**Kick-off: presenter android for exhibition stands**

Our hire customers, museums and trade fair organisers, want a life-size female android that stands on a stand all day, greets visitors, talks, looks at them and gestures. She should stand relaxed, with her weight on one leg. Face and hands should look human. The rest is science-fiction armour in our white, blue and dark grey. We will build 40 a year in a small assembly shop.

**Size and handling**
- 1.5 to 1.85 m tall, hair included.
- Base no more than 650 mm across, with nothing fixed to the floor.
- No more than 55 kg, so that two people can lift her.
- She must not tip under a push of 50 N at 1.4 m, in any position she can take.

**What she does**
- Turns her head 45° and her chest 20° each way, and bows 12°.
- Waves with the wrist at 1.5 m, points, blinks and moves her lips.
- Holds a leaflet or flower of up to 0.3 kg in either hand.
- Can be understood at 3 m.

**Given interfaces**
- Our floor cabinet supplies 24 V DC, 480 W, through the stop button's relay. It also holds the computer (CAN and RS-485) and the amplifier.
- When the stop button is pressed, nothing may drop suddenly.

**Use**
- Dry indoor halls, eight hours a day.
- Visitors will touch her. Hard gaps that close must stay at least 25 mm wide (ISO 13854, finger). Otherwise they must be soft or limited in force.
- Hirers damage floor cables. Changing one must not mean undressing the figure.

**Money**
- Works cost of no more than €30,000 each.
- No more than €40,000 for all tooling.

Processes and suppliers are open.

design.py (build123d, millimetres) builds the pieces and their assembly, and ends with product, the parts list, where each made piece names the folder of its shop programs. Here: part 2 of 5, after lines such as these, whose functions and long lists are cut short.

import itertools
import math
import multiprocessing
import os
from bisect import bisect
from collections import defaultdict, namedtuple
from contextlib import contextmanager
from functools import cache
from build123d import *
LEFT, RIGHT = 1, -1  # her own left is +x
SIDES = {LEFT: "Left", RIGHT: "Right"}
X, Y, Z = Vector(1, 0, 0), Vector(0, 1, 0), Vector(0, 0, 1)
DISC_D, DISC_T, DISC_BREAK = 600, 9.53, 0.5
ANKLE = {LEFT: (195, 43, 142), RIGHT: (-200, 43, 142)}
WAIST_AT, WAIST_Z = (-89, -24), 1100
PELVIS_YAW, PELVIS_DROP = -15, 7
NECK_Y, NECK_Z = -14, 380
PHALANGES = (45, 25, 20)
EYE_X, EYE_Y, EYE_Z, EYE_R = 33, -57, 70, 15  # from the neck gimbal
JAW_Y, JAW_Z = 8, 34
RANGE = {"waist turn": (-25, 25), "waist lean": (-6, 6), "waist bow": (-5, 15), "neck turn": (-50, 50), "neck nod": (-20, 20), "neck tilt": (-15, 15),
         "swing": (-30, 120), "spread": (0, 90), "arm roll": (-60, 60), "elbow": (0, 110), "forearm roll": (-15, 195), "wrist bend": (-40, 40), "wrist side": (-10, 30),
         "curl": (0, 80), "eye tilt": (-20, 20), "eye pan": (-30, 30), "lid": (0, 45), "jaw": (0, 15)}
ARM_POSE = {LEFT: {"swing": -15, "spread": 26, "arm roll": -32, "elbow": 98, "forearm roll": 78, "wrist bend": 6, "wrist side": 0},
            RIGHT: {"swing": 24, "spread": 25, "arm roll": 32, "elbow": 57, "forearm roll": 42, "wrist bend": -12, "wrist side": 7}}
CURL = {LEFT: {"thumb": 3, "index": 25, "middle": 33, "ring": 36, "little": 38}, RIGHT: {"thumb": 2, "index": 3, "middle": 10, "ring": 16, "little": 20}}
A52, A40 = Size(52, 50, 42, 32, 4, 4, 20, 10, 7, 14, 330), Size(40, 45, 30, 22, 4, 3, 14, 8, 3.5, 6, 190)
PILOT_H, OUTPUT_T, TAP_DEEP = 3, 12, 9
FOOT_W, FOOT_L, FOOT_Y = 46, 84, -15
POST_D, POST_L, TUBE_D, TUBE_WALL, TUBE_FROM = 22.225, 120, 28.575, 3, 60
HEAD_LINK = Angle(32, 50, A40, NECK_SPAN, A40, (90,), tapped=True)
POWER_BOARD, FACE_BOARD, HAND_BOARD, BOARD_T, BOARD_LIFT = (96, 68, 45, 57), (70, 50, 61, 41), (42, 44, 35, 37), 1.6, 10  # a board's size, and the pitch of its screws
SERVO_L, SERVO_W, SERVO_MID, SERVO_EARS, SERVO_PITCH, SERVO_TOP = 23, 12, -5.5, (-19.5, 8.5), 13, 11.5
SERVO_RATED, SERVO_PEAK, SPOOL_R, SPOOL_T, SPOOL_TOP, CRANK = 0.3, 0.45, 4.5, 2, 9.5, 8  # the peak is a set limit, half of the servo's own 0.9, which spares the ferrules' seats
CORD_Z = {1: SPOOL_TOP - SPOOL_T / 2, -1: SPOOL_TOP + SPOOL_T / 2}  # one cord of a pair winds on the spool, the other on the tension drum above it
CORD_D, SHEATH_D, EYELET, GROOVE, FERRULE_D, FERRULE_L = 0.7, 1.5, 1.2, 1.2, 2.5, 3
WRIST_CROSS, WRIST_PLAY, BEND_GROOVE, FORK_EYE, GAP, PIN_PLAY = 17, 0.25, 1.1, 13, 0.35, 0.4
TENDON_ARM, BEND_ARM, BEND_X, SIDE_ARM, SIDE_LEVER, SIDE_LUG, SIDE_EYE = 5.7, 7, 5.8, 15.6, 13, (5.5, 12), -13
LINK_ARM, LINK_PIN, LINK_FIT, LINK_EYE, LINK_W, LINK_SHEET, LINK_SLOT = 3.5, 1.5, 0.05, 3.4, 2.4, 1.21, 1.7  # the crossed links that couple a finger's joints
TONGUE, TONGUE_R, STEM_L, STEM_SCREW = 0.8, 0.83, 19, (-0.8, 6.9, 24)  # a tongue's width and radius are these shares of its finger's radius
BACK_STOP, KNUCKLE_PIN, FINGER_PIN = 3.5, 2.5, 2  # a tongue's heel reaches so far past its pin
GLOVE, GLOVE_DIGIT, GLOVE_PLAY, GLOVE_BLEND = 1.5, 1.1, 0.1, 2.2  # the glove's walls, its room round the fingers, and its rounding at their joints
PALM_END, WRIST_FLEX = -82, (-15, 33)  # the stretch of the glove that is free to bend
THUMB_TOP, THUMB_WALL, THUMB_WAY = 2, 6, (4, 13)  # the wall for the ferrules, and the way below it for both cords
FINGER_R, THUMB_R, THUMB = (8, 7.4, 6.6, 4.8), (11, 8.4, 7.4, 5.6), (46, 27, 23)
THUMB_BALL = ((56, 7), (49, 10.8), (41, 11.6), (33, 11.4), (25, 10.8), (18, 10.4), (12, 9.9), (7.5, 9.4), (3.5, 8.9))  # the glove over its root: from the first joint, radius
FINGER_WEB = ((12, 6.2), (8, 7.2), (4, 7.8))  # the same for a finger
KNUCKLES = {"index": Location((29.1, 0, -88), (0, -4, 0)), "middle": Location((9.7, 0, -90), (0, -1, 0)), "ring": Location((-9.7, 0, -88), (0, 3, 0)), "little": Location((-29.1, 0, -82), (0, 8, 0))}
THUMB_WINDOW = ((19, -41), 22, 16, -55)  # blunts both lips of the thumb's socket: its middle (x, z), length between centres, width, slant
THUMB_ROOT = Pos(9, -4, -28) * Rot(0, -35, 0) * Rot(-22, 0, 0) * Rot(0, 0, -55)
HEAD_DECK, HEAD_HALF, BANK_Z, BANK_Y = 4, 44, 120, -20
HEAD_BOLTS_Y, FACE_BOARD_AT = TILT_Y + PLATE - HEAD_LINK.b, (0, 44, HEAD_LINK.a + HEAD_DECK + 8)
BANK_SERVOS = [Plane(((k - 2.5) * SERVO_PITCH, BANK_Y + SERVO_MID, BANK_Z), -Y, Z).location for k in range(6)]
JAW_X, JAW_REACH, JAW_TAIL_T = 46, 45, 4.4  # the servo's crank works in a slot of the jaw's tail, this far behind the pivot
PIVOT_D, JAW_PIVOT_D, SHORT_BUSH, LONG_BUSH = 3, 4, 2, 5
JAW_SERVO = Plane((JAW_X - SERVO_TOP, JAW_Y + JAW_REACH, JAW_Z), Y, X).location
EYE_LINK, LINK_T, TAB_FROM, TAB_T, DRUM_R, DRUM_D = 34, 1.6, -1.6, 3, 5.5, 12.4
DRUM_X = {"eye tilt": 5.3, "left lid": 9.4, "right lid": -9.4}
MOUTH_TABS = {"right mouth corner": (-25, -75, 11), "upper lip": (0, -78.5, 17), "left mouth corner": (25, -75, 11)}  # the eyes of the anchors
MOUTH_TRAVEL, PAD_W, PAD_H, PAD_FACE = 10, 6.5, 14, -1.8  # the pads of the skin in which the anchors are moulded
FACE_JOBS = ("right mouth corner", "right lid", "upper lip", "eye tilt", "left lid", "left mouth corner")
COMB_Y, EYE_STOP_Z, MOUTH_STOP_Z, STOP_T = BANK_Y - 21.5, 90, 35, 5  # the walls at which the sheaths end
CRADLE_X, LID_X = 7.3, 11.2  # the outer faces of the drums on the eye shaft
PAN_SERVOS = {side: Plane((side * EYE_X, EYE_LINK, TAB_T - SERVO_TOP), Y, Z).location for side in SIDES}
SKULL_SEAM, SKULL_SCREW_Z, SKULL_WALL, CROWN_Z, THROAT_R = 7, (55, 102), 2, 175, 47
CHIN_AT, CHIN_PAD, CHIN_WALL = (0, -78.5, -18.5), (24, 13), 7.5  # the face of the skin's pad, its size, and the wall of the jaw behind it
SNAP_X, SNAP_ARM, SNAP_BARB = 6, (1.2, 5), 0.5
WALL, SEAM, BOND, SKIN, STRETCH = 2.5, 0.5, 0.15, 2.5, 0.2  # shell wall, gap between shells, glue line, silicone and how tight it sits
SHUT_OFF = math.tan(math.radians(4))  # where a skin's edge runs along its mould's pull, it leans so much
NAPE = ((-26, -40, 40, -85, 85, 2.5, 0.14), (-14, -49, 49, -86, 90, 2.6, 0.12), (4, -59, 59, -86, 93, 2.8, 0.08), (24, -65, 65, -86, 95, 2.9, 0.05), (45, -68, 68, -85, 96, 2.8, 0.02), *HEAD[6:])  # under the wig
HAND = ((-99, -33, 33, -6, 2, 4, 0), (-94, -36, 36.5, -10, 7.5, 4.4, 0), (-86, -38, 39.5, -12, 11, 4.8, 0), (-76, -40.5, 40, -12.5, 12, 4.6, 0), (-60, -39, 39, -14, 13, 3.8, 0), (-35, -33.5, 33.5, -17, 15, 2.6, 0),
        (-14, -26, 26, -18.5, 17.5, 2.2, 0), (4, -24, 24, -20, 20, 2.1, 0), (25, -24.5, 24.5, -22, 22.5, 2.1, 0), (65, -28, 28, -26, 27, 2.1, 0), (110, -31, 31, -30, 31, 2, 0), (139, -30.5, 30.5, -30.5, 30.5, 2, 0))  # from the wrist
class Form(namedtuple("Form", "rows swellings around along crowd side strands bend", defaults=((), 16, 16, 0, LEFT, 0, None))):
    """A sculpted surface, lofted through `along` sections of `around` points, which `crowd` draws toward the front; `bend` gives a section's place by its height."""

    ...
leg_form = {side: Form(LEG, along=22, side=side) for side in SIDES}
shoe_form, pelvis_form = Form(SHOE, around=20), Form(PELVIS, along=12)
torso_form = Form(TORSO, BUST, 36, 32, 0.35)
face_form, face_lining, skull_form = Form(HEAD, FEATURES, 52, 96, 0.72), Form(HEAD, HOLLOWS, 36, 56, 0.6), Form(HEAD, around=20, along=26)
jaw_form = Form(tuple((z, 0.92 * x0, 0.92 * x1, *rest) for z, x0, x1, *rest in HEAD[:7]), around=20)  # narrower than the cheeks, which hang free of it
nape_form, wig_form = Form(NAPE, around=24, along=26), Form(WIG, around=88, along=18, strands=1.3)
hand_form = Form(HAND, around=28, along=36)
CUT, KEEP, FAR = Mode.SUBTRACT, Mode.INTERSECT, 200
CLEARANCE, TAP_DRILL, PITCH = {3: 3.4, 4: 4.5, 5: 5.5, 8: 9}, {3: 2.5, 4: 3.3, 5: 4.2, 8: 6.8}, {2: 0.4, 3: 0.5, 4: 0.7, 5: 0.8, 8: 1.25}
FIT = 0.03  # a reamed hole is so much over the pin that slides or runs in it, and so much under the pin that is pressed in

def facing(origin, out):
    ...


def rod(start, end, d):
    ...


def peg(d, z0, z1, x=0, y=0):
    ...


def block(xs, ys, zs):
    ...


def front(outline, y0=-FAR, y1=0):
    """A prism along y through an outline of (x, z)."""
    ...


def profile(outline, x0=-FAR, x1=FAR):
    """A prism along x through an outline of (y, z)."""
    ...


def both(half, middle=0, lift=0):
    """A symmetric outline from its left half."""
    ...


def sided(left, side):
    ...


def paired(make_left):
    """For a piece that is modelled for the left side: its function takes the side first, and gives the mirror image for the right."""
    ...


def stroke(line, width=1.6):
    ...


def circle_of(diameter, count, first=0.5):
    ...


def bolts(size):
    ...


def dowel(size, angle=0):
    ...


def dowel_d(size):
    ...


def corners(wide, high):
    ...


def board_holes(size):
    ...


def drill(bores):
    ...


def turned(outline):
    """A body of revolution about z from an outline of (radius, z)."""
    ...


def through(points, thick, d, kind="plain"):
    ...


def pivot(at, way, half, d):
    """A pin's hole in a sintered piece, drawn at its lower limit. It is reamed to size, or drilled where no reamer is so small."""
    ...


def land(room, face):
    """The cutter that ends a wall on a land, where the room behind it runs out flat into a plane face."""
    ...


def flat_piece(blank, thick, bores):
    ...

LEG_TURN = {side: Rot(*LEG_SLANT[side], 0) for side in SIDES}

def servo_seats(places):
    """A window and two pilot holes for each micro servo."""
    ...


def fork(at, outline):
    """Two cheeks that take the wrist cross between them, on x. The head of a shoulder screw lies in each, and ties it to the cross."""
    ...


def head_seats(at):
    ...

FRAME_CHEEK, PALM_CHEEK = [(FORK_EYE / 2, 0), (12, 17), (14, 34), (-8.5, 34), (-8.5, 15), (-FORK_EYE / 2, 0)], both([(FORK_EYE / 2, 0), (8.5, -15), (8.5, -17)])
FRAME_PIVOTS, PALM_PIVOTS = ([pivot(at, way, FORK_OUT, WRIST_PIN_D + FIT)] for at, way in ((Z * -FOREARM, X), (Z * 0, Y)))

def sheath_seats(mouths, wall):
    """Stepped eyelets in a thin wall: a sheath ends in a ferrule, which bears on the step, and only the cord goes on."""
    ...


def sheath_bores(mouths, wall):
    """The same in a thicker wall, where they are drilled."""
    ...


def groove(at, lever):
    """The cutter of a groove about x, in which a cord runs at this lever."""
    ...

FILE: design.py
def socket_of(at, r):
    room = r + GAP
    add([at * Solid.make_sphere(room, Plane.YZ), at * block((-room - 3, room + 3), (-2 * r, 0), (-2 * r, room)), at * block((-room - 3, room + 3), (0, 2 * r), (-2 * r, 0.55 * r))], mode=CUT)


def link_pins(length):
    """A link runs through a segment of this length, from behind the joint above to before the joint below: its pins, from those joints. At half curl it is square to both arms."""
    slant, half = math.degrees(math.asin(2 * LINK_ARM / length)), RANGE["curl"][1] / 2
    return [(Rot(angle - slant, 0, 0) * Pos(Y * LINK_ARM)).position for angle in (-half, 180 + half)]


def link_length(length):
    upper, lower = link_pins(length)
    return (lower - Z * length - upper).length


def coupled(curl, length):
    """How far the link turns the joint below."""
    upper, lower = link_pins(length)
    span = (Rot(curl, 0, 0) * Pos(upper)).position + Z * length
    corner = math.acos((span.length ** 2 + LINK_ARM ** 2 - link_length(length) ** 2) / (2 * span.length * LINK_ARM))
    return math.degrees(math.atan2(lower.Z, lower.Y) % math.tau - math.atan2(span.Z, span.Y) - corner)


def link_bores(length):
    return through([(0, 0), (link_length(length), 0)], LINK_SHEET, LINK_PIN + LINK_FIT)


def link_blank(length):
    with BuildSketch() as blank:
        Rectangle(link_length(length), LINK_W, align=(Align.MIN, Align.CENTER))
        with Locations((0, 0), (link_length(length), 0)):
            Circle(LINK_EYE / 2)
    return blank.sketch


def make_finger_link(length):
    return flat_piece(link_blank(length), LINK_SHEET, link_bores(length))


Segment = namedtuple("Segment", "length r0 r1 before after")  # the lengths of the segments before and after it, where these hold a link
FINGER_BASE, FINGER_MIDDLE, FINGER_TIP = (Segment(PHALANGES[k], *FINGER_R[k:k + 2], *links) for k, links in enumerate(((0, PHALANGES[1]), (PHALANGES[0], 0), (PHALANGES[1], 0))))
THUMB_MIDDLE, THUMB_TIP = Segment(THUMB[1], *THUMB_R[1:3], 0, 0), Segment(THUMB[2], *THUMB_R[2:4], THUMB[1], 0)
TIPS = (FINGER_TIP, THUMB_TIP)


def tongue_pivots(z, r, after, pin=FINGER_PIN):
    """The nylon is drilled to the size of a link's pin; the knurl on the pin's trailing end bites 0.15 into it, and the link runs on the plain part."""
    half = TONGUE * r / 2
    return [pivot(Z * z, X, half, pin + FIT)] + ([pivot(Z * z + link_pins(after)[0], X, half, LINK_PIN)] if after else [])


def segment_pivots(segment):
    length, r0, r1, before, after = segment
    bores = [pivot((0, 0, 0), X, r0 + 0.1, (FINGER_PIN if before else KNUCKLE_PIN) - FIT)] + ([pivot(link_pins(before)[1], X, r0, LINK_PIN)] if before else [])
    return bores + ([] if segment in TIPS else tongue_pivots(-length, r1, after))


def tongue(at, r, ease=0):
    """The tongue on which the next segment's ball turns, with a slot for the links. Its heel stops that segment when it is straight, so that no link bears a finger that is pressed back."""
    half, top = TONGUE * r / 2, r + GAP + 0.5
    neck = profile([(-0.6 * r, 0), (0, 0), (0, -BACK_STOP), (r - ease, -BACK_STOP), (r, 0), (r, top), (-0.6 * r, top)], -half, half) & peg(2 * r - 0.2, -BACK_STOP, top)
    add([at * rod(X * -half, X * half, 2 * TONGUE_R * r), at * neck])
    add(at * profile([(-r, -r), (3.4, -r), (4.5, -3), (4.5, r), (-r, r)], -LINK_SLOT / 2, LINK_SLOT / 2), mode=CUT)


def drum_x(r):
    """The plane of a digit's cords, beside the tongue."""
    return TONGUE * r / 2 + GAP + GROOVE / 2


def finger_drum(r):
    """The cutter that leaves a drum on one cheek of the first ball. The cord lies on it at every curl, and its knot sits in the pocket."""
    xs, room = (drum_x(r) - GROOVE / 2, drum_x(r) + GROOVE / 2), TENDON_ARM + 0.8
    with BuildPart() as cutter:
        add([rod(X * xs[0], X * xs[1], 2 * room), profile([(-0.5, 0), (-0.5, -room), (-2 * r, -room), (-2 * r, 2 * r), (2 * r, 2 * r), (2 * r, 1)], *xs)])
        add(rod(X * xs[0], X * xs[1], 2 * TENDON_ARM - CORD_D), mode=CUT)
        add(Pos(0, 1.8, -4.8) * rod(X * xs[0], X * (xs[0] + 2.6), 2.4))
    return cutter.part


def phalanx(segment):
    """A finger segment: a slotted ball on the pin at its origin, and the next knuckle or the fingertip."""
    length, r0, r1, before, _ = segment
    end = r1 - length if segment in TIPS else -length
    with BuildPart() as piece:
        with BuildSketch(Plane.YZ):
            with BuildLine():
                CenterArc((0, 0), r0, 0, 90)
                Line((r0, 0), (r1, end))
                CenterArc((0, end), r1, 0, -90)
                Line((0, end - r1), (0, r0))
            make_face()
        revolve(axis=Axis.Z)
        slot = TONGUE * r0 / 2 + GAP
        cut(rod(X * -slot, X * slot, 2 * (TONGUE_R * r0 + GAP)), block((-slot, slot), (-r0 - 1, 0), (-0.7 * r0, r0 + 1)), block((-slot, slot), (0, r0 + 1), (-BACK_STOP, r0 + 1)))
        if not before:
            add(finger_drum(r0), mode=CUT)
        if segment not in TIPS:
            socket_of(Pos(0, 0, -length), r1)
            tongue(Pos(0, 0, -length), r1, 0.5)
            add(block((-LINK_SLOT / 2, LINK_SLOT / 2), (-LINK_ARM - LINK_EYE / 2 - 0.1, 4.4), (r1 - length - 1, -r0 / 2)), mode=CUT)
            pin = link_pins(length)[1]
            with BuildSketch(Plane.YZ.shift_origin((0, 0, -length))):  # the way of the link's lower pin
                start = math.degrees(math.atan2(pin.Z, pin.Y))
                SlotArc(Edge.make_circle(LINK_ARM, start_angle=start - RANGE["curl"][1], end_angle=start), LINK_PIN + 0.6)
            extrude(amount=TONGUE * r1 / 2, both=True, mode=CUT)
        drill(segment_pivots(segment))
    return piece.part


@cache
def knuckle_stem(play=0):
    """A block with a tang for its screw, and a boss for each of the two sheaths. With play it is its own seat: the flats locate it, and the bosses have twice the room."""
    r = FINGER_R[0]
    x, y, foot = TONGUE * r / 2 + play, TENDON_ARM - 0.1 + play, 0 if play else r + GAP
    with BuildPart() as stem:
        add([block((-x, x), (-y, y), (foot, STEM_L)), block((-x, x + 2 * STEM_SCREW[0]), (-y, y), (foot, STEM_SCREW[2] + 3 + play))])
        add([peg(FERRULE_D + 1.8 + 4 * play, foot, STEM_L, drum_x(r), way * TENDON_ARM) for way in SIDES])
    return stem.part


KNUCKLE_SEATS, THUMB_SEATS = ([Pos(drum_x(r), way * TENDON_ARM, z) for way in SIDES] for r, z in ((FINGER_R[0], STEM_L), (THUMB_R[1], THUMB_TOP)))
KNUCKLE_BORES = tongue_pivots(0, FINGER_R[0], PHALANGES[0], KNUCKLE_PIN) + sheath_bores(KNUCKLE_SEATS, STEM_L - FINGER_R[0])
THUMB_ROOT_BORES = tongue_pivots(-THUMB[0], THUMB_R[1], THUMB[1], KNUCKLE_PIN) + sheath_bores(THUMB_SEATS, THUMB_WALL)


def make_knuckle():
    with BuildPart() as piece:
        add(knuckle_stem())
        tongue(Location(), FINGER_R[0])
        add(facing(STEM_SCREW, Y) * peg(SMALL_PILOT, -14, 0), mode=CUT)
        drill(KNUCKLE_BORES)
    return piece.part


def make_finger_base():
    return phalanx(FINGER_BASE)


def make_finger_middle():
    return phalanx(FINGER_MIDDLE)


def make_finger_tip():
    return phalanx(FINGER_TIP)


def make_thumb_root():
    with BuildPart() as root:
        with BuildSketch(Plane.YZ):
            with BuildLine():
                CenterArc((0, 0), THUMB_R[0], 0, 90)
                Spline((THUMB_R[0], 0), (THUMB_R[0] - 0.4, -THUMB[0] / 2), (THUMB_R[1], -THUMB[0]), tangents=((0, -1), (-0.15, -1)))
                Polyline((THUMB_R[1], -THUMB[0]), (0, -THUMB[0]), (0, THUMB_R[0]))
            make_face()
        revolve(axis=Axis.Z)
        socket_of(Pos(0, 0, -THUMB[0]), THUMB_R[1])
        x, roof = drum_x(THUMB_R[1]), THUMB_TOP - THUMB_WALL
        with BuildSketch(Plane.XY.offset(roof)), Locations((x, 0)):
            RectangleRounded(*THUMB_WAY, 1.5)
        extrude(amount=-THUMB[0], mode=CUT)
        cut(block((x, FAR), (-3, 3), (roof - 10, roof)))  # a window to blow the powder out and to thread the cords
        tongue(Pos(0, 0, -THUMB[0]), THUMB_R[1])
        split(bisect_by=Plane.XY.offset(THUMB_TOP), keep=Keep.BOTTOM)
        drill(THUMB_ROOT_BORES)
    return root.part


def make_thumb_middle():
    return phalanx(THUMB_MIDDLE)


def make_thumb_tip():
    return phalanx(THUMB_TIP)


def thumb_socket():
    length, r = THUMB[0], THUMB_R[0] + BOND
    with BuildPart() as socket:
        with BuildSketch(Plane.YZ):
            with Locations((0, -length / 2)):
                SlotCenterToCenter(length, 2 * r, rotation=90)
            split(bisect_by=Plane.YZ)
        revolve(axis=Axis.Z)
    return THUMB_ROOT * socket.part


@cache
def palm_blank():
    with BuildPart() as palm:
        add(hand_form.solid(STRETCH - GLOVE))
        add(block((-FAR, FAR), (-FAR, FAR), (PALM_END, WRIST_FLEX[0])), mode=KEEP)
        add(front(both([(11, -14), (11, -18), (30, -46), (32.5, -56), (32.5, -66)]), -5.5, 5.5), mode=CUT)  # room for the tendons
        fork(Rot(0, 0, 90), PALM_CHEEK)
        head_seats(Rot(0, 0, 90))
        add([block((x - 2.4, x + 2.4), (-2, 2), (-17, SIDE_EYE + 2.6)) for x in (-SIDE_ARM, SIDE_ARM)])
        cut([rod((x, -2, SIDE_EYE), (x, 2, SIDE_EYE), EYELET) for x in (-SIDE_ARM, SIDE_ARM)], thumb_socket())
        with BuildSketch(Plane.XZ), Locations(THUMB_WINDOW[0]):
            SlotCenterToCenter(*THUMB_WINDOW[1:])
        extrude(amount=FAR, mode=CUT)
        drill(PALM_PIVOTS)
        for at in KNUCKLES.values():
            socket_of(at, FINGER_R[0])
    return palm.part


def make_palm(side):
    r, half = FINGER_R[0], TONGUE * FINGER_R[0] / 2 + 0.25
    ways = [seat * rod((0, 0, -1), (0, -0.35 * seat.position.Y, 12), SHEATH_D + 0.7) for seat in KNUCKLE_SEATS]
    screw = facing(STEM_SCREW, Y) * turned([(0, -2), (SMALL_CLEAR / 2, -2), (SMALL_CLEAR / 2, 0), (2.4, 0), (2.4, 9), (0, 9)])
    tools = (knuckle_stem(BOND), block((-half, half), (0, r + 0.2), (0, r + 1)), screw, *ways)
    with BuildPart() as palm:
        add(palm_blank())
        cut([at * sided(tool, side) for at in KNUCKLES.values() for tool in tools])  # both hands take the same knuckles
    return sided(palm.part, side)


def skin(outside, cores):
    """A silicone skin: what is left of its outer body by the cores of its mould."""
    with BuildPart() as piece:
        add(outside)
        for core in cores:
            add(core, mode=CUT)
    return piece.part


def nail(segment, grow):
    length, r0, r1 = segment.length + grow, segment.r0 + grow, segment.r1 + grow
    with BuildPart() as plate:
        add(turned([(0, -length - 1), (r1 - 0.5, -length - 1), (r1 + 0.5, r1 - length), (r0 + 0.4, 0), (0, 0)]))
        with BuildSketch(Plane.XZ.offset(-0.62 * r1)), Locations((0, 5.6 - length)):
            Ellipse(0.68 * r1, 6.4)
        extrude(amount=-r0, mode=KEEP)
    return plate.part


def stall(at, lead, segments, curl, grow):
    """A finger of the glove, lofted along the segments as they are curled, and the place of the last. The lead is its rings (z, radius) before the first joint."""
    root, run, joints, rings = Plane(at), 0, [], [(-z, r + grow) for z, r in lead]
    for segment in segments:
        length, r0, r1, *_ = segment
        before, at, shaft = at, at * Rot(-curl, 0, 0), length - r1 if segment in TIPS else length
        joints.append((run, Plane(before).z_dir - Plane(at).z_dir))
        count = round(shaft / 3.5)
        rings += [(run + shaft * k / count, r0 + (r1 - r0) * k / count + grow) for k in range(count)]
        if segment in TIPS:
            rings += [(run + shaft + (r1 + grow) * math.sin(a), (r1 + grow) * math.cos(a)) for a in map(math.radians, (0, 30, 55, 78))]
        else:
            at, curl, run = at * Pos(0, 0, -length), coupled(curl, length), run + length
    sections = []
    for along, r in rings:
        centre, way, high = root.origin - root.z_dir * along, -root.z_dir, r
        for joint, kink in joints:  # each joint is rounded off, and swells to clear its ball
            share = 1 / (1 + math.exp((joint - along) / GLOVE_BLEND))
            centre += kink * GLOVE_BLEND * math.log1p(math.exp((along - joint) / GLOVE_BLEND))
            way, high = way + kink * share, high + 3 * GLOVE_BLEND * kink.length * share * (1 - share)
        ring = Plane(centre, root.x_dir, -way)
        sections.append(Wire([Edge.make_spline([ring.from_local_coords((r * v, -high * u)) for u, v in circle_of(2, 12, 0)], periodic=True, parameters=list(range(13)))]))
    return Solid.make_loft(sections), at


def sleeve_turn(side, z):
    """How the glove's section at this height stands to the hand."""
    t = min(max((z - WRIST_FLEX[0]) / (WRIST_FLEX[1] - WRIST_FLEX[0]), 0), 1)
    share = t * t * (3 - 2 * t)
    return Rot(0, -side * share * ARM_POSE[side]["wrist side"], 0) * Rot(share * ARM_POSE[side]["wrist bend"], 0, 0)


def glove_bodies(side):
    """It takes some 0.14 N m of the wrist at full bend, and 0.07 of a closed finger."""
    trunk = hand_form._replace(side=side, bend=lambda z: sleeve_turn(side, z))
    digits = [(mirrored(at, side), FINGER_WEB, (FINGER_BASE, FINGER_MIDDLE, FINGER_TIP), CURL[side][digit]) for digit, at in KNUCKLES.items()]
    digits.append((mirrored(THUMB_ROOT, side) * Pos(0, 0, -THUMB[0]), THUMB_BALL, (THUMB_MIDDLE, THUMB_TIP), CURL[side]["thumb"]))
    with BuildPart() as outside:
        add(trunk.solid())
        stalls = [stall(*digit, GLOVE_PLAY + GLOVE_DIGIT) for digit in digits]
        add([body + tip * nail(digit[2][-1], GLOVE_PLAY + GLOVE_DIGIT) for digit, (body, tip) in zip(digits, stalls)])
    with BuildPart() as lining:
        add(trunk.solid(-GLOVE))
        add([stall(*digit, GLOVE_PLAY)[0] for digit in digits])
    return outside.part, [sleeve_turn(side, FAR) * peg(2 * FAR, HAND[-1][0] - 1, FAR), lining.part]


def make_hand_skin(side):
    return skin(*glove_bodies(side))


# ---------------------------------------------------------------- head
JAW_OUTLINE = [(17, 42), (17, 20), (-30, 8), (-62, -14), (-70, -42), (-100, -42), (-100, -8), (-55, -3), (-4, 42)]
JAW_ROOM = [(30, 47), (30, -60), (-110, -60), (-110, -2), (-58, 3), (-8, 47)]
EYE_WINDOW = [(-FAR, 42), (-56, 42), (-48, 60), (-49, 84), (-58, 95), (-FAR, 95)]  # in the skull
EYE_OPENING = [(-14.5, -3), (0, 7), (15.5, 2), (2, -6)]  # inner corner, upper lid, outer corner, lower lid
LASHES = [(-14, -1.5), (1, 10), (19, 2.5), (1, 6.8)]
MOUTH, MOUTH_END = [(8, -2.4), (21, -1.9), (21, -1), (8, -0.8)], (21, -1.5, 2.2)  # the slit ends in a round hole, so that it doesn't tear
FRINGE = [(14, 95), (34, 96), (54, 91), (62, 66), (63, 22), (58, -14), (42, -56)]
WIG_LINING = ((-62, -56, 56, -56, 76, 2.4, 0), (-25, -66, 66, -90, 94, 2.5, 0), (20, -69, 69, -94, 99, 2.6, 0), (84, -74, 74, -89, 101, 2.5, 0))
IRIS_D, PUPIL_D, EYE_BACK, EYE_PLUG = 13, 5, -3, 18
STUD_D, FACE_STUDS, NECK_STUDS = 5, ((112, 20), (34, 11)), ((231, 15), (231, 165))  # z, bearing


def comb_eyelets(job):
    """Where a face servo's cords leave the comb: two that pull against each other, or one that pulls against the skin."""
    x = BANK_SERVOS[FACE_JOBS.index(job)].position.X
    return {way: Vector(x + way * SPOOL_R, COMB_Y, BANK_Z + CORD_Z[way]) for way in (SIDES if job in DRUM_X else [1])}


HEAD_SEATS = ([facing(at, -Y) for job in FACE_JOBS for at in comb_eyelets(job).values()]
              + [Pos(x, EYE_Y + way * DRUM_R, EYE_STOP_Z + STOP_T) for x in DRUM_X.values() for way in SIDES])
MOUTH_SEATS = [Pos(x, y, MOUTH_STOP_Z + STOP_T) for x, y, _ in MOUTH_TABS.values()]
HEAD_PIVOTS, CRADLE_PIVOTS = [pivot((0, EYE_Y, EYE_Z), X, 3, 3 - FIT)], [pivot((0, 0, 0), X, CRADLE_X, 3 + FIT)]
LID_PIVOTS = {side: [pivot(X * side * (CRADLE_X + GAP + 6 - EYE_X), X * side, 6, 3 + FIT)] for side in SIDES}
CARRIER_PIVOTS = [pivot(Z * (TAB_FROM + TAB_T) / 2, -Z, (TAB_T - TAB_FROM) / 2, PIVOT_D + FIT)]
EYE_LINK_PIVOTS = [pivot((0, y, LINK_T / 2), -Z, LINK_T / 2, PIVOT_D + FIT) for y in (0, EYE_LINK)]
JAW_PIVOTS = [pivot((side * (JAW_X + JAW_TAIL_T / 2), JAW_Y, JAW_Z), X * -side, JAW_TAIL_T / 2, JAW_PIVOT_D + FIT) for side in SIDES]


def make_head_frame():
    floor, top, x = HEAD_LINK.a, HEAD_LINK.a + HEAD_DECK, HEAD_HALF
    posts = [(FACE_BOARD_AT[0] + u, FACE_BOARD_AT[1] + v) for u, v in board_holes(FACE_BOARD)]
    ears = JAW_X - SERVO_TOP
    with BuildPart() as frame:
        add([block((-x, x), (-4, 70), (floor, top)), block((-x, x), (COMB_Y, 18), (BANK_Z - 5, BANK_Z))])
        chamfer(frame.edges().filter_by(Axis.Z).group_by(Axis.Y)[-1], 7)
        add([block((side * (x - 7), side * x), (-4, 18), (floor, BANK_Z)) for side in SIDES])
        add(profile([(BANK_Y - 20, BANK_Z), (BANK_Y - 12, BANK_Z), (BANK_Y - 12, 100), (EYE_Y + 3, EYE_Z - 2), (EYE_Y - 3, EYE_Z + 2)], -3, 3))  # post between the eyes
        add(rod((-3, EYE_Y, EYE_Z), (3, EYE_Y, EYE_Z), 9))
        add(block((ears - 7, ears), (JAW_Y + JAW_REACH - 25, JAW_Y + JAW_REACH + 13), (JAW_Z - 10, floor)))
        add([block((side * (JAW_X - GAP), side * (JAW_X - 12)), (JAW_Y - 6, JAW_Y + 6), (JAW_Z - 5, floor)) for side in SIDES])
        add([peg(7, top, FACE_BOARD_AT[2], *at) for at in posts] + [peg(A40.pilot - 0.3, floor - PILOT_H, floor, 0, HEAD_BOLTS_Y)])
        add(Pos(0, HEAD_BOLTS_Y) * peg(dowel_d(A40) - 0.2, floor - PILOT_H, floor, *dowel(A40, 90)))
        add([block((3 - x, x - 3), (COMB_Y, COMB_Y + STOP_T), (BANK_Z, BANK_Z + CORD_Z[-1] + 3)), block((-14, 14), (EYE_Y - 8, EYE_Y + 13), (EYE_STOP_Z, EYE_STOP_Z + STOP_T))])
        add([block((side * (LID_X + 0.2), side * 14), (EYE_Y - 3, EYE_Y + 3), (EYE_Z + 4, EYE_STOP_Z)) for side in SIDES])  # these keep the lids on their shaft
        sheath_seats(HEAD_SEATS, STOP_T)
        servo_seats([*BANK_SERVOS, JAW_SERVO])
        add([peg(SHELL_PILOT, floor, FACE_BOARD_AT[2], *at) for at in posts] + [peg(CLEARANCE[3], floor, top, u, HEAD_BOLTS_Y + v) for u, v in bolts(A40)], mode=CUT)
        add([rod((-JAW_X, JAW_Y, JAW_Z), (JAW_X, JAW_Y, JAW_Z), SHELL_PILOT), peg(14, floor, top, 0, 9)], mode=CUT)
        drill(HEAD_PIVOTS)
        add([rod((-x, SKULL_SEAM + 6 * way, z), (x, SKULL_SEAM + 6 * way, z), SHELL_PILOT) for way in SIDES for z in SKULL_SCREW_Z], mode=CUT)
    return frame.part


def drum_groove(x):
    """A groove round a drum on the eye shaft, and a pocket under it for the knot of its cords."""
    return [Pos(x, 0, 0) * tool for tool in (groove(Location(), DRUM_R) & rod(-X, X, DRUM_D + 0.4), peg(2, -DRUM_D / 2 - 0.2, -3))]


def make_eye_cradle():
    seat, top = TAB_T - SERVO_TOP, TAB_FROM - 0.2
    with BuildPart() as cradle:
        add(block((-EYE_X - 10, EYE_X + 10), (7, EYE_LINK + 12), (seat - 5, seat)))
        add(block((10 - EYE_X, EYE_X - 10), (18, EYE_LINK + 12), (seat - 5, seat)), mode=CUT)
        for side in SIDES:
            x, cheek = side * EYE_X, (side * (3 + GAP), side * CRADLE_X)
            add([profile([(0, top), (11, top), (11, seat - 5), (7, seat - 5), (0, -8)], x - 2.6, x + 2.6), peg(5.2, -8, top, x)])
            add([profile([(0, 3), (16, seat), (7, seat - 5), (-2, -3)], *cheek), rod(X * cheek[0], X * cheek[1], DRUM_D)])
            add(peg(SMALL_PILOT, -10, 0, x), mode=CUT)
        add(drum_groove(DRUM_X["eye tilt"]), mode=CUT)
        drill(CRADLE_PIVOTS)
        servo_seats(PAN_SERVOS.values())
    return cradle.part


def make_eye_carrier():
    with BuildPart() as carrier:
        add([rod(Y * (EYE_BACK - 3), Y * EYE_BACK, EYE_PLUG - 0.2), block((-CRANK - 2.8, 3), (EYE_BACK, 3), (TAB_FROM, TAB_T))])
        add(peg(SMALL_PILOT, TAB_FROM, TAB_T, -CRANK), mode=CUT)
        drill(CARRIER_PIVOTS)
    return carrier.part


def make_eye_link():
    with BuildPart() as link:
        with BuildSketch():
            with Locations((0, EYE_LINK / 2)):
                SlotCenterToCenter(EYE_LINK, 5.6, rotation=90)
        extrude(amount=LINK_T)
        drill(EYE_LINK_PIVOTS)
    return link.part


@paired
def make_eyelid():
    with BuildPart() as lid:
        add(Solid.make_sphere(EYE_R + 1.5, Plane.YZ))
        add(profile([(0, 0), (-30, 10), (-30, 30), (5, 30)], -FAR, EYE_R - 2), mode=KEEP)
        add([rod(X * (CRADLE_X + GAP - EYE_X), X * -10, 7), rod(X * (CRADLE_X + GAP - EYE_X), X * (LID_X - EYE_X), DRUM_D)])
        add([Solid.make_sphere(EYE_R + 0.4, Plane.YZ), block((-11, EYE_R), (-2.9, EYE_R), (0, 2 * EYE_R))], mode=CUT)
        add(drum_groove(DRUM_X["left lid"] - EYE_X), mode=CUT)
        drill(LID_PIVOTS[LEFT])
    return lid.part


def skull_screws(way):
    return [facing((side * (HEAD_HALF + 0.1), SKULL_SEAM + 6 * way, z), X * side) for side in SIDES for z in SKULL_SCREW_Z]


def stud(long, d, barb):
    """A barbed button moulded on a skin, or its hole."""
    return turned([(0, 0), (d / 2, 0), (d / 2, barb - 0.4), (d / 2 + 0.6, barb), (d / 2, barb + 0.8), (d / 2, long), (0, long)])


def studs(form, spots, grow, long, d, barb):
    """Buttons that lie along y; a negative length points inward."""
    roots = [form.spot(z, side * bearing, grow).position for z, bearing in spots for side in SIDES]
    return [facing(root, Y * root.Y * long) * stud(abs(long), d, barb) for root in roots]


def face_studs(d):
    return studs(skull_form, FACE_STUDS, 1, -9.5, d, 7.6)


def make_skull_face():
    slots = [front(both([(PAD_W / 2 + 0.5, up) for up in (-PAD_H / 2 - 0.5, PAD_H / 2 + MOUTH_TRAVEL + 0.5)], x, z), -FAR, -45) for x, _, z in MOUTH_TABS.values()]
    cuts = [*face_studs(STUD_D), profile(JAW_ROOM), profile(EYE_WINDOW), land(skull_form.solid(-SKIN - BOND - SKULL_WALL), Plane.XY.offset(CROWN_Z)), *slots]
    stop = (MOUTH_STOP_Z, MOUTH_STOP_Z + STOP_T)
    with BuildPart() as skull:
        add(shell(skull_form, block((-FAR, FAR), (-FAR, SKULL_SEAM - SEAM / 2), (-FAR, CROWN_Z)), posts=skull_screws(-1), cuts=cuts, grow=-SKIN - BOND, wall=SKULL_WALL))
        add([skull_form.solid(-SKIN - 1) & block((x - 3, x + 3), (-FAR, y + 2.5), stop) for x, y, _ in MOUTH_TABS.values()])
        sheath_seats(MOUTH_SEATS, STOP_T)
    return skull.part


def make_skull_back():
    """It carries the wig's cap down to the nape, and shuts in the jaw's crank and the neck's gimbal; the neck skin rises into the opening in its floor."""
    floor = block((-FAR, FAR), (-FAR, FAR), (-FAR, NAPE[0][0] + SKULL_WALL))
    cuts = [peg(2 * THROAT_R, -FAR, 0), land(nape_form.solid(-SKULL_WALL), Plane.XY.offset(CROWN_Z))]
    return shell(nape_form, block((-FAR, FAR), (SKULL_SEAM + SEAM / 2, FAR), (-FAR, CROWN_Z)), posts=skull_screws(1), cuts=cuts, wall=SKULL_WALL, webs=[floor])


def chin_pad(grow, back):
    """The pad of the skin in which the chin's anchor is moulded or, grown, its seat in the jaw."""
    x, z = (size / 2 + grow for size in CHIN_PAD)
    return Pos(CHIN_AT) * block((-x, x), (-12, back), (-z, z))

def make_jaw():
    """It cups the chin and seats the skin's pad, and so pushes the lip down and up; the anchor's snaps only bear the pull."""
    thick, high = SNAP_ARM
    slots = [Pos(CHIN_AT) * block((side * (SNAP_X - thick - SNAP_BARB - GAP), side * (SNAP_X + 0.1)), (-1, CHIN_WALL + 4), (-high / 2 - 0.2, high / 2 + 0.2)) for side in SIDES]
    pivots = [facing((side * JAW_X, JAW_Y, JAW_Z), X * side) for side in SIDES]
    end = JAW_REACH + CRANK
    with BuildPart() as jaw:
        add(shell(jaw_form, profile(JAW_OUTLINE), cuts=[chin_pad(BOND, 0), *slots], grow=-SKIN - 0.6, webs=[chin_pad(WALL, CHIN_WALL)]))
        add([jaw_form.solid(-SKIN - 1.5) & (at * peg(15, 0, FAR)) for at in pivots])
        with BuildSketch(Plane(Pos(JAW_X + 0.2, JAW_Y, JAW_Z) * Rot(-RANGE["jaw"][1] / 2, 0, 0) * Plane.YZ.location)):
            Polygon((0, -9), (end, -5), (end, 5), (0, 9), align=None)
            Circle(9)
            with Locations((end, 0)):
                Circle(5)
            with Locations((end - 1.5, 0)):
                SlotCenterToCenter(4, PIVOT_D + 0.25, mode=CUT)
        extrude(amount=JAW_TAIL_T)
        add([at * peg(SHELL_SCREW[1], JAW_TAIL_T, FAR) for at in pivots], mode=CUT)
        drill(JAW_PIVOTS)
    return jaw.part


def make_mouth_anchor():
    """A plate that the silicone flows through, with an eye for the cord and its knot."""
    with BuildPart() as anchor:
        with BuildSketch(Plane.XZ.offset(3)):
            SlotOverall(PAD_H - 2, PAD_W - 2, rotation=90)
            with Locations((0, -3.5), (0, 3.5)):
                Circle(1.1, mode=CUT)
        extrude(amount=1)
        add(block((-2, 2), (-3, 2), (-1, 1)))
        add(peg(EYELET, -1, 1), mode=CUT)
    return anchor.part


def make_chin_anchor():
    """A plate that the silicone flows through, with two arms that snap behind the jaw's wall at 1.6 % of strain. They are pinched together from under the chin to take the face off."""
    (wide, high), (thick, arm), catch = CHIN_PAD, SNAP_ARM, CHIN_WALL + 0.1
    with BuildPart() as anchor:
        with BuildSketch(Plane.XY.offset(-arm / 2)):
            Polygon((SNAP_X - thick, -2), (SNAP_X, -2), (SNAP_X, catch), (SNAP_X + 0.1 + SNAP_BARB, catch), (SNAP_X + 0.1 + SNAP_BARB, catch + 0.8), (SNAP_X - 0.3, catch + 3), (SNAP_X - thick, catch + 3), align=None)
            mirror(about=Plane.YZ)
        extrude(amount=arm)
        with BuildSketch(Plane.XZ.offset(1.3)):
            RectangleRounded(wide - 3, high - 3, 2)
            with Locations(*corners(4.4, 4.4), *corners(wide - 7, 4.4)):
                Circle(1.1, mode=CUT)
        extrude(amount=thick)
        add([block((side * (SNAP_X - thick - 0.4), side * (SNAP_X + SNAP_BARB + 0.4)), (-2, 0), (-arm / 2 - 0.4, arm / 2 + 0.4)) for side in SIDES])  # these collars shut the arms' pockets in the mould
    return anchor.part


def skin_anchors():
    return [Pos(at) * make_mouth_anchor() for at in MOUTH_TABS.values()] + [Pos(CHIN_AT) * make_chin_anchor()]


def make_teeth():
    with BuildPart() as teeth:
        add(skull_form.solid(-SKIN - 2 - 2 * BOND))
        add(block((-20, 20), (-FAR, -50), (-1, 9)), mode=KEEP)
        add(skull_form.solid(-SKIN - 6), mode=CUT)
        add([block((x - 0.3, x + 0.3), (-FAR, -50), (-1, 4)) for x in range(-14, 15, 7)], mode=CUT)
    return teeth.part


def almond(points, x, z, side=LEFT):
    a, b, c, d = (Vector(side * (x + u), -FAR, z + v) for u, v in points)
    return Solid.extrude(Face(Wire([Edge.make_three_point_arc(a, b, c), Edge.make_three_point_arc(c, d, a)])), Y * (FAR - 45))


@paired
def make_lashes():
    with BuildPart() as lashes:
        add(face_lining.solid(2.2))
        add(almond(LASHES, EYE_X, EYE_Z), mode=KEEP)
        add(face_form.solid(BOND), mode=CUT)
    return lashes.part


def face_skin_bodies():
    r, flare, seam, top = THROAT_R, THROAT_R + 60 * SHUT_OFF, SKULL_SEAM - 1, CROWN_Z - 5
    throat = Rot(-12, 0, 0) * Solid.extrude(Face(Wire([Edge.make_three_point_arc((-r, 0, 4), (0, -r, 4), (r, 0, 4)), *Wire.make_polygon([(r, 0, 4), (flare, 60, 4), (-flare, 60, 4), (-r, 0, 4)], close=False).edges()])), Z * -80)
    eyes = [body for side in SIDES for body in (almond(EYE_OPENING, EYE_X, EYE_Z, side), Pos(side * EYE_X, EYE_Y, EYE_Z) * Rot(0, 0, 90) * Solid.make_sphere(EYE_R + 1.8))]
    behind = profile([(seam, -FAR), (FAR, -FAR), (FAR, 260), (seam - FAR, 260), (seam - FAR, top + FAR * SHUT_OFF), (seam, top)])
    tabs = [Pos(at) * block((-PAD_W / 2, PAD_W / 2), (-12, PAD_FACE), (-PAD_H / 2, PAD_H / 2)) for at in MOUTH_TABS.values()]
    x, z, d = MOUTH_END
    mouth = front(both(MOUTH), -FAR, -45) + [rod((side * x, -FAR, z), (side * x, -45, z), d) for side in SIDES]
    return face_form.solid(), [behind, throat, face_lining.solid(-SKIN) - [*face_studs(STUD_D + 2 * STRETCH), *tabs, chin_pad(0, 0)], *eyes, mouth]


def make_face_skin():
    outside, cores = face_skin_bodies()
    return skin(outside, [*cores[:3], cores[3:] + skin_anchors()])


def neck_skin_bodies():
    """Its nape stands up into the skull, and folds under it as the head tips back."""
    nape = profile([(NECK_Y - 60, NECK_Z - 2), (NECK_Y - 20, NECK_Z - 2), (NECK_Y - 6, NECK_Z - 18), (NECK_Y + 20, NECK_Z - 22), (FAR, NECK_Z - 22), (FAR, NECK_Z + 30), (NECK_Y - 60, NECK_Z + 30)])
    hem = front([(-FAR, 0), (FAR, 0), (FAR, 296), (84, 296), (82, 274), (62, 248), (36, 223), (-36, 223), (-62, 248), (-82, 274), (-84, 296), (-FAR, 296)], -FAR, FAR)
    return torso_form.solid(-CHEST_WALL - BOND) - nape + studs(torso_form, NECK_STUDS, -4.3, 3.6, STUD_D + 2 * STRETCH, 2.6), [hem, torso_form.solid(-CHEST_WALL - BOND - SKIN) - nape]


def make_neck_skin():
    return skin(*neck_skin_bodies())


def make_wig():
    with BuildPart() as wig:
        add(wig_form.solid())
        add(front(both(FRINGE), -FAR, -15), mode=CUT)
        add(Form(WIG_LINING, along=4).solid(), mode=CUT)
        add(nape_form.solid(BOND), mode=CUT)
    return wig.part


def eye_part(outer, inner, back):
    with BuildPart() as part:
        Sphere(EYE_R, rotation=(90, 0, 0))
        add(rod(Y * -FAR, Y * back, outer), mode=KEEP)
        if inner:
            add(rod(Y * -FAR, Y * -11, inner), mode=CUT)
    return part.part


def make_eyeball():
    with BuildPart() as ball:
        add(eye_part(3 * EYE_R, IRIS_D, EYE_BACK))
        add([rod(Y * (EYE_BACK - 3), Y * EYE_BACK, EYE_PLUG), block((-EYE_PLUG / 2, EYE_PLUG / 2), (EYE_BACK - 3, 0), (0, EYE_R))], mode=CUT)
    return ball.part


def make_iris():
    return eye_part(IRIS_D, PUPIL_D, -11)


def make_pupil():
    return eye_part(PUPIL_D, 0, -11)


# ---------------------------------------------------------------- shells and armour
SHELL_PILOT, SHELL_SCREW = 2.3, (3.2, 6.2, 3)  # tapping screw 2.9: pilot; clearance, counterbore, floor under the head
SMALL_PILOT, SMALL_CLEAR, SMALL_SEAT = 1.7, 2.5, 1.3  # tapping screw 2.2
CHEST_WALL, CHEST_SCREW = 3, (CLEARANCE[4], 8, 4)
PEG_D, STOUT_PEGS, KEY_LIP, LINE_W, LINE_DEEP = 2.5, {"rib trim": 5, "biceps plate": 5, "breast slash": 4.5}, 2.5, 1, 0.6
# The room a side round a peg, which the glue fills: ISO 273 coarse, and more where pegs are many or far apart
PEG_PLAY, WIDE_PLAY = 0.3, {"breast slash": 0.4, "belt plate": 0.4, "thigh rail": 0.4, "collar back": 0.5}


def twin(z, bearing):
    return (z, bearing), (z, -bearing)


# Two pegs, or four on the breast slash, locate each glued plate: the way that it goes on, their places (z, bearing), and the rise of the plate under it
PEGS = {"heel": (Y, twin(80, 171), 0), "heel cup": (Y, twin(116, 159), 0), "instep guard": (Y, twin(102, 19), 0), "toe bar": (Y, ((50, 0), (72, 0)), 0), "ankle cap": (X, ((138, 68), (138, 88)), 0),
        "thigh wedge": (Y, ((452, -14), (484, -15)), 0), "thigh rail": (X, ((448, 108), (533, 117)), 2), "thigh latch": (X, ((690, 56), (706, 56)), 2.5), "tendon strip": (Y, ((90, 176), (128, 176)), 0),
        "belly shield": (Y, twin(975, 11), 0), "cod plate": (Y, ((876, 0), (900, 0)), 0), "belt latch": (Y, ((963, 30), (977, 35)), 0), "belt plate": (Y, twin(1018, 17), 2), "belt inlay": (Y, twin(1028, 8), 6),
        "belly inlay 0": (Y, twin(1074, 9), 5), "belly inlay 2": (Y, twin(1162, 10), 5),
        "flank clip 0": (X, ((1031, 67), (1040, 69)), 0), "flank clip 1": (X, ((1076, 68), (1084, 70)), 0), "flank clip 2": (X, ((1116, 69), (1124, 70)), 0),
        "collar back": (Y, twin(232, 152), 0), "breast stud": (Y, ((114, 20.5), (115, 32)), 0), "breast slash": (X, ((197, 55.5), (187, 61), (176, 66), (165, 70.5)), 0),
        "rib trim": (X, ((111, 69), (127, 66)), 0), "badge": (Y, twin(187, 6), 3),
        "shoulder plate": (Y, ((-10, 6), (-27, 6)), 0), "biceps plate": (Y, ((-190, 0), (-160, 0)), 0), "elbow pad": (Y, twin(-208, 166), 0), "forearm pad": (Y, twin(-54, 163), 0)}


def cut(*cutters):
    """Takes bodies, and lists of them, out of the piece in one go."""
    tools = [tool for cutter in cutters for tool in (cutter if isinstance(cutter, list) else [cutter])]
    if tools:
        add(tools, mode=CUT)


def screw_way(screw):
    clear, bore, floor = screw
    return turned([(0, -1), (clear / 2, -1), (clear / 2, floor), (bore / 2, floor), (bore / 2, FAR), (0, FAR)])


def driver_ways(seats):
    """Holes in a glued plate over the screws of its shell."""
    return [at * peg(SHELL_SCREW[1], 0, FAR) for at in seats]


def shell(form, window, posts=(), spots=(), cuts=(), screw=SHELL_SCREW, grow=0, wall=WALL, webs=()):
    """The part of a form's wall inside a window, with posts that reach in to the frame and bosses for the screws of its armour."""
    with BuildPart() as room:
        add(form.solid(grow - wall))
        cut([at * peg(screw[1] + 3.6, 0, FAR) for at in posts], *webs, bosses(form, spots))
    with BuildPart() as piece:
        add(form.solid(grow))
        add(window, mode=KEEP)
        add(room.part, mode=CUT)
        cut([at * screw_way(screw) for at in posts], pilot_holes(form, spots), *cuts)
    return piece.part


def clamshell(form, zs, way, grip, ribs, spots=(), cuts=(), lead=None, key=None, cowl=None, rib=WALL):
    """The front (-1) or back (1) half of a limb's shell. Its ribs close on a tube, and two screws at each rib draw the halves shut; a key is a thick rib round a link."""
    clear, bore, _ = SHELL_SCREW
    seats = clamp_screws(grip, ribs)
    spots = [spot for spot in spots if form.spot(*spot).position.Y * way > 0]
    with BuildPart() as room:
        add(form.solid(-WALL))
        cut([block((-FAR, FAR), (-FAR, FAR), levels) for levels in [(z - rib / 2, z + rib / 2) for z in ribs] + ([key] if key else [])])
        cut([at * peg(bore + 3, -16, FAR if way > 0 else 0) for at in seats], bosses(form, spots))
    with BuildPart() as half:
        add(form.solid())
        if cowl:
            add(cowl)
        add(block((-FAR, FAR), (way * SEAM / 2, way * FAR), zs), mode=KEEP)
        add(room.part, mode=CUT)
        hole = turned([(0, -5), (clear / 2, -5), (clear / 2, 0), (bore / 2, 0), (bore / 2, FAR), (0, FAR)]) if way > 0 else peg(SHELL_PILOT, -14, 0)
        notches = [block((-lead / 2, lead / 2), (0, grip / 2 + lead), (z - 2, z + 2)) for z in ribs] if lead and way > 0 else []
        cut([peg(grip - 0.06, z - 6, z + 6) for z in ribs], [at * hole for at in seats], notches, pilot_holes(form, spots), *cuts)
    return half.part


def clamp_screws(grip, ribs):
    return [facing((side * (grip / 2 + 5), SHELL_SCREW[2] + SEAM / 2, z), Y) for z in ribs for side in SIDES]


def sunk_holes(form, spots):
    return [form.spot(*spot) * turned([(0, -1), (SMALL_CLEAR / 2, -1), (SMALL_CLEAR / 2, SMALL_SEAT), (2.4, SMALL_SEAT), (2.4, 12), (0, 12)]) for spot in spots]


def bosses(form, spots):
    return [form.spot(*spot) * peg(6, -7, 1) for spot in spots]


def pilot_holes(form, spots):
    return [form.spot(*spot) * peg(SMALL_PILOT, -9, 1) for spot in spots]


def pegs(form, trim, side=LEFT, play=0):
    """The pegs of a glued plate or, with play, their holes."""
    way, spots, base = PEGS[trim]
    r, long = STOUT_PEGS.get(trim, PEG_D) / 2 + play, 7 if play else 1.5 if base else 2.5
    seats = [Plane(form.spot(z, side * bearing, base)) for z, bearing in spots]
    return [facing(seat.origin, way * way.dot(seat.z_dir)) * turned([(0, -long), (r - 0.4, -long), (r, 0.4 - long), (r, 5), (0, 5)]) for seat in seats]


def peg_holes(form, *trims, side=LEFT):
    return [hole for trim in trims for hole in pegs(form, trim, side, WIDE_PLAY.get(trim, PEG_PLAY))]


def armour(form, window, rise=2, ridges=(), spots=(), cuts=(), base=0, trim=None, side=LEFT):
    """A plate that lies on a form: its outline, the ridges that stand higher, and sunk screw holes or the pegs of a glued trim."""
    with BuildPart() as plate:
        add(form.solid(base + rise))
        add(window, mode=KEEP)
        for ridge, high in ridges:
            add(form.solid(base + high).intersect(ridge))
        add(form.solid(base + BOND) - pegs(form, trim, side) if trim else form.solid(base + BOND), mode=CUT)
        cut(sunk_holes(form, spots), *cuts)
    return plate.part


def recess(form, window, floor=-0.9):
    """The cutter for a panel line or a sunk field."""
    return window.cut(form.solid(floor))


def ribbon(line):
    points = [Vector(point) for point in line]
    across = [Z.cross(b - a).normalized() * LINE_W / 2 for a, b in zip(points[:1] + points, points[1:] + points[-1:])]
    return [((p + n * way).X, (p + n * way).Y) for way in SIDES for p, n in list(zip(points, across))[::way]]


def panel_lines(form, lines, rise=0, side=None):
    """The cutter of fine grooves, drawn as seen from the front or from a side."""
    return recess(form, Compound([profile(ribbon(line), 0, side * FAR) if side else front(ribbon(line)) for line in lines]), rise - LINE_DEEP)


def dimples(form, spots, d=3.5, rise=0):
    return [form.spot(*spot, rise) * peg(d, -1.2, 2) for spot in spots]


def boss_cap(form, at, d, high, skirt=None, spots=(), trim=None):
    """A domed round cap that sits on a form."""
    with BuildPart() as cap:
        add(at * turned([(0, -9), (d / 2, -9), (d / 2, high - 4), (0.44 * d, high - 2), (0.3 * d, high - 0.6), (0.15 * d, high), (0, high)]))
        if skirt:
            add(skirt)
        cut(form.solid(BOND) - pegs(form, trim) if trim else form.solid(BOND))
        cut(sunk_holes(form, spots))
    return cap.part


# Shoes
SOLE_Z, SHOE_TOP = 15, 164
TOE_BAR_TIP = -62.5  # y of its blunt end
TOE_CAP = [(-FAR, SOLE_Z), (17, SOLE_Z), (-60, 71), (-FAR, 71)]
SHOE_QUARTER = [(22, SOLE_Z), (FAR, SOLE_Z), (FAR, 128), (58, SHOE_TOP), (-60, SHOE_TOP), (-60, 73)]
INSTEP = [(18, 90), (30, 102), (40, 126), (40, SHOE_TOP + 2), (11, SHOE_TOP + 2), (9, 126), (4, 114)]
HEEL_CUP = [(62, 116), (74, 94), (120, 100), (120, 134), (70, 132)]
HEEL = ((DISC_T, 74, 12, 13), (45, 74, 14, 16), (70, 72, 21, 24), (93, 69, 32, 34))  # z, y, wide, long
ANKLE_CAP, SHOE_LINE, SHOE_DOTS = (138, 78), [(2, 80), (28, 72), (22, 36)], ((100, 85), (90, 60), (53, 100), (45, 128))


def make_sole():
    room = shoe_form.solid(-WALL - BOND)
    with BuildPart() as sole:
        extrude(section(shoe_form.solid(), Plane.XY.offset(SOLE_Z), mode=Mode.PRIVATE), SOLE_Z - DISC_T, dir=-Z)
        add(extrude(section(room, Plane.XY.offset(SOLE_Z), mode=Mode.PRIVATE), KEY_LIP, dir=Z, mode=Mode.PRIVATE) & shoe_form.solid(-WALL - 2 * BOND))  # locates toe cap and quarters
        with BuildSketch(), Locations((0, FOOT_Y)):
            RectangleRounded(FOOT_W + 2 * BOND, FOOT_L + 2 * BOND, 10)
        extrude(amount=SOLE_Z + KEY_LIP, mode=CUT)
    return sole.part


def make_toe_cap():
    return shell(shoe_form, profile(TOE_CAP), cuts=[dimples(shoe_form, twin(23, 85), 3), peg_holes(shoe_form, "toe bar")])


@paired
def make_shoe_quarter():
    marks = [panel_lines(shoe_form, [SHOE_LINE], side=LEFT), dimples(shoe_form, SHOE_DOTS, 3), peg_holes(shoe_form, "heel", "heel cup", "instep guard", "toe bar", "ankle cap")]
    return shell(shoe_form, profile(SHOE_QUARTER, BOND / 2, FAR), cuts=[front(both(INSTEP[-3:]), -FAR, 30), *marks])


def make_heel():
    with BuildPart() as heel:
        for z, y, wide, long in HEEL:
            with BuildSketch(Plane.XY.offset(z)), Locations((0, y)):
                RectangleRounded(wide, long, wide / 3)
        loft()
        add(shoe_form.solid(BOND) - pegs(shoe_form, "heel"), mode=CUT)
    return heel.part


def make_heel_cup():
    return armour(shoe_form, profile(HEEL_CUP), trim="heel cup")


def make_instep_guard():
    return armour(shoe_form, front(both(INSTEP), -FAR, 19), 3, trim="instep guard")


def make_toe_bar():
    return armour(shoe_form, front(both([(3, 45), (7, 49), (7, 74), (3, 78)]), TOE_BAR_TIP), 4, cuts=[recess(shoe_form, front(both([(2.5, 51), (2.5, 73)])), 2)], trim="toe bar")


@paired
def make_ankle_cap():
    return boss_cap(shoe_form, shoe_form.spot(*ANKLE_CAP), 40, 10, trim="ankle cap")


# Legs
LEG_LIFT = {LEFT: 8, RIGHT: 0}
KNEE_Z, SHIN_RIBS, THIGH_RIBS = 398, (235, 355), (470, 650)
SUPPLY_LEAD, SIGNAL_LEAD, LEAD_WAY, TIE_Z = 8.5, 7, 10, (76, 680)
LEAD_Y = (TUBE_D + SUPPLY_LEAD) / 2
HIP_PLATE = [(-90, 880), (-78, 790), (-60, 735), (-58, 680), (-48, 640), (-15, 590), (42, 606), (62, 680), (64, 790), (56, 880)]
HIP_PLATE_TIP = 17  # x of its blunt front corner
HIP_WINDOW = (-10, 800, 58, 90)  # y, z, window, ring
THIGH_STRIPE = [(-15, 589), (-40, 444), (-20, 420), (18, 420), (34, 520), (30, 601)]
THIGH_RAIL = [(9, 436), (18, 436), (31, 545), (22, 545)]
THIGH_LINER = [(-70, 830), (-70, 665), (-52, 612), (-20, 588), (15, 588), (36, 660), (36, 830)]
THIGH_LINE = [(-44, 650), (-16, 606), (34, 606), (56, 640)]
THIGH_WEDGE = [(-10, 443), (-19, 494), (-28, 494), (-35, 443)]
THIGH_LINES, THIGH_DOTS = ([(-18, 603), (-56, 566)], [(34, 612), (36, 700), (32, 760)]), ((634, -36), (624, 55), (583, 58), (452, -46), (450, 38))
THIGH_JOG, LINER_WINDOW, CALF_TAB = [(-2, 560), (-10, 548), (-12, 506), (-2, 492)], ((-6, 10), (597, 619)), [(34, 312), (50, 316), (46, 345), (32, 345)]
HIP_LINES = ([(-57, 786), (-71, 780)], [(-45, 767), (-65, 758)], [(-54, 672), (-24, 700), (-24, 754)])
SHIN_LINES = (both([(22, 200), (11, 194)], 7), [(-4, 192), (-4, 140), (-5, 104)], [(18, 192), (16, 140), (13, 104)], both([(9, 46), (9, 90), (4, 96)], 4),
              [(-15, 184), (-10, 174)], [(30, 184), (25, 174)], [(-13, 120), (-9, 112)], [(22, 120), (18, 112)])
SHIN_DOTS = twin(250, 42)
KNEE_BAND, KNEE_SLOT = [(-43, 440), (13, 440), (19, 433), (-50, 433)], [(-21, 347), (-1, 347), (1, 351), (-23, 351)]
KNEE_CREASE, KNEE_LINES = [(-33, 411), (-15, 405), (3, 411)], ([(-36, 386), (-47, 400)], [(9, 386), (27, 400)])
KNEE_EDGE = [(44, 388), (22, 372), (12, 338), (-4, 324), (-22, 338), (-38, 372), (-66, 388)]
KNEE_GUARD = [(-66, 420), (-44, 441), (14, 441), (44, 412), *KNEE_EDGE]
KNEE_RIDGE = [(-36, 436), (2, 436), (7, 384), (2, 352), (-24, 352), (-34, 384)]
SHIN_PLATE = [(x, z - 1) for x, z in KNEE_EDGE] + [(-56, 340), (-36, 312), (-12, 288), (-4, 246), (16, 246), (22, 288), (46, 316)]
CALF_PLATE = [(-13.2, 378), (-13.2, 320), (-26, 298), (-26, 274), (-7, 258), (-7, 232), (-22, 226), (-22, 206), (-3, 202), (0, 170), (26, 142), (70, 150), (100, 260), (80, 345), (25, 378)]
LEG_SPOTS = {"hip plate": ((794, 47), (745, 50), (640, 70), (700, 125)), "thigh stripe": ((560, 92), (450, 72)), "thigh liner": ((690, -50), (620, -70)), "knee guard": ((412, 42), (412, -46)),
             "shin plate": ((275, 3),), "outer calf plate": ((300, 100), (190, 100)), "inner calf plate": ((300, -100), (190, -100)),
             "outer knee cap": ((410, 135), (388, 135)), "inner knee cap": ((410, -135), (388, -135))}  # screws: z, bearing

# Pelvis and belly
PELVIS_TILT = Pos(-14, 0, 960) * Rot(0, PELVIS_DROP, 0) * Pos(0, 0, -960)
GROIN = [(16, 860), (50, 922), (82, 960), (150, 998)]
SHIELD = [(14, 938), (32, 944), (44, 988), (72, 1000), (76, 1043)]
BELT_LINE = [(-68, 980), (-58, 958), (-34, 939), (-14, 934), (14, 934), (34, 939), (58, 958), (68, 980)]
PELVIS_LINES, PELVIS_DOTS = (both([(56, 941), (36, 925), (14, 920)]), [(69, 984), (71, 998)], [(-69, 984), (-71, 998)]), ((36, 932), (44, 938), (41, 923), (49, 930))
TIER_Z, TIER_X, TIER_TOP = (1046, 1090, 1130), (-2, -6, -8), 1176
LEVELS = ("lower", "middle", "upper")
TIER_EDGE = [(30, 0), (58, -16), (85, -27), (150, -22)]
LAME_SCREW_Z, BELLY_BEARING, SPINE_BEARING, BARREL_SPLIT = 18, 21, 171, 7
BELLY_PLATE, BELLY_NOTCH = [(30, 0), (48, 4), (57, 20), (54, 27), (30, 39)], [(51, 6), (47, 9), (51, 16), (56, 15)]
LAME_LINES, LAME_DOTS = ([(61, 18), (72, 7), (88, 9)], [(72, 5), (70, -13)]), ((-6, 35), (-17, 48))


def leg_place(side):
    return Pos(ANKLE[side]) * LEG_TURN[side] * Pos(0, 0, LEG_LIFT[side])


def groin_room(side):
    """The room that the pelvis takes from the top of a thigh."""
    edge = [(x + 3, z - 4) for x, z in [(16, 836), *GROIN]]
    return leg_place(side).inverse() * Pos(*WAIST_AT) * Rot(0, 0, PELVIS_YAW) * PELVIS_TILT * front(both([*edge, (FAR, 1000), (FAR, 1100)]), -FAR, FAR)


def hip_window(d):
    return rod((10, *HIP_WINDOW[:2]), (FAR, *HIP_WINDOW[:2]), d)


def leg_spots(low, high):
    return [spot for spots in LEG_SPOTS.values() for spot in spots if low < spot[0] < high]


def trimmed(piece, room):
    """The legs stand differently, so that each gives way to shoe and pelvis along a line of its own."""
    with BuildPart() as rest:
        add(piece)
        cut(room)
    return rest.part


@paired
def shin(way):
    form, notch = leg_form[LEFT], front(both([(12, 0), (8, 66 if way > 0 else 36)]), -FAR, FAR)
    marks = [peg_holes(form, "tendon strip")] if way > 0 else [panel_lines(form, SHIN_LINES), dimples(form, SHIN_DOTS, 3)]
    return clamshell(form, (12, KNEE_Z - SEAM / 2), way, TUBE_D, SHIN_RIBS, leg_spots(0, KNEE_Z), [notch, *marks], LEAD_WAY)


def make_shin(side, way):
    return trimmed(shin(side, way), leg_place(side).inverse() * peg(FAR, 0, SHOE_TOP + 3, *ANKLE[side][:2]))


@paired
def thigh(way):
    form, cuts = leg_form[LEFT], [hip_window(HIP_WINDOW[2])]
    if way < 0:
        cuts += [recess(form, front(stroke(THIGH_LINE, 2)), -WALL - 0.5), panel_lines(form, THIGH_LINES), panel_lines(form, [THIGH_JOG], side=RIGHT), dimples(form, THIGH_DOTS, 3), peg_holes(form, "thigh wedge")]
    return clamshell(form, (KNEE_Z + SEAM / 2, 866), way, TUBE_D, THIGH_RIBS, leg_spots(KNEE_Z, 866), cuts, LEAD_WAY)


def make_thigh(side, way):
    return trimmed(thigh(side, way), groin_room(side))


@paired
def hip_plate():
    form = leg_form[LEFT]
    cuts = [peg(2 * FAR, 866, 900), hip_window(HIP_WINDOW[3] + 2 * BOND), panel_lines(form, HIP_LINES, 2.5, LEFT), peg_holes(form, "thigh latch")]
    return armour(form, profile(HIP_PLATE, HIP_PLATE_TIP, FAR), 2.5, [(profile([(24, 668), (52, 676), (52, 716), (30, 708)], 8, FAR), 6)], LEG_SPOTS["hip plate"], cuts)


def make_hip_plate(side):
    return trimmed(hip_plate(side), groin_room(side))


@paired
def hip_ring():
    return armour(leg_form[LEFT], hip_window(HIP_WINDOW[3]), 4, [(hip_window(HIP_WINDOW[2] + 14), 6.5)], cuts=[hip_window(HIP_WINDOW[2])])


def make_hip_ring(side):
    return trimmed(hip_ring(side), groin_room(side))


@paired
def make_thigh_stripe():
    return armour(leg_form[LEFT], profile(THIGH_STRIPE, 0, FAR), spots=LEG_SPOTS["thigh stripe"], cuts=[front(KNEE_GUARD, -FAR, -18.5), peg_holes(leg_form[LEFT], "thigh rail")])


@paired
def make_thigh_rail():
    return armour(leg_form[LEFT], profile(THIGH_RAIL, 0, FAR), 5, cuts=[recess(leg_form[LEFT], block((0, FAR), (0, 40), (484, 494)), 5)], base=2, trim="thigh rail")


@paired
def make_thigh_latch():
    return armour(leg_form[LEFT], profile([(-57, 684), (-49, 684), (-50, 712), (-58, 712)], 0, FAR), 3, base=2.5, trim="thigh latch")
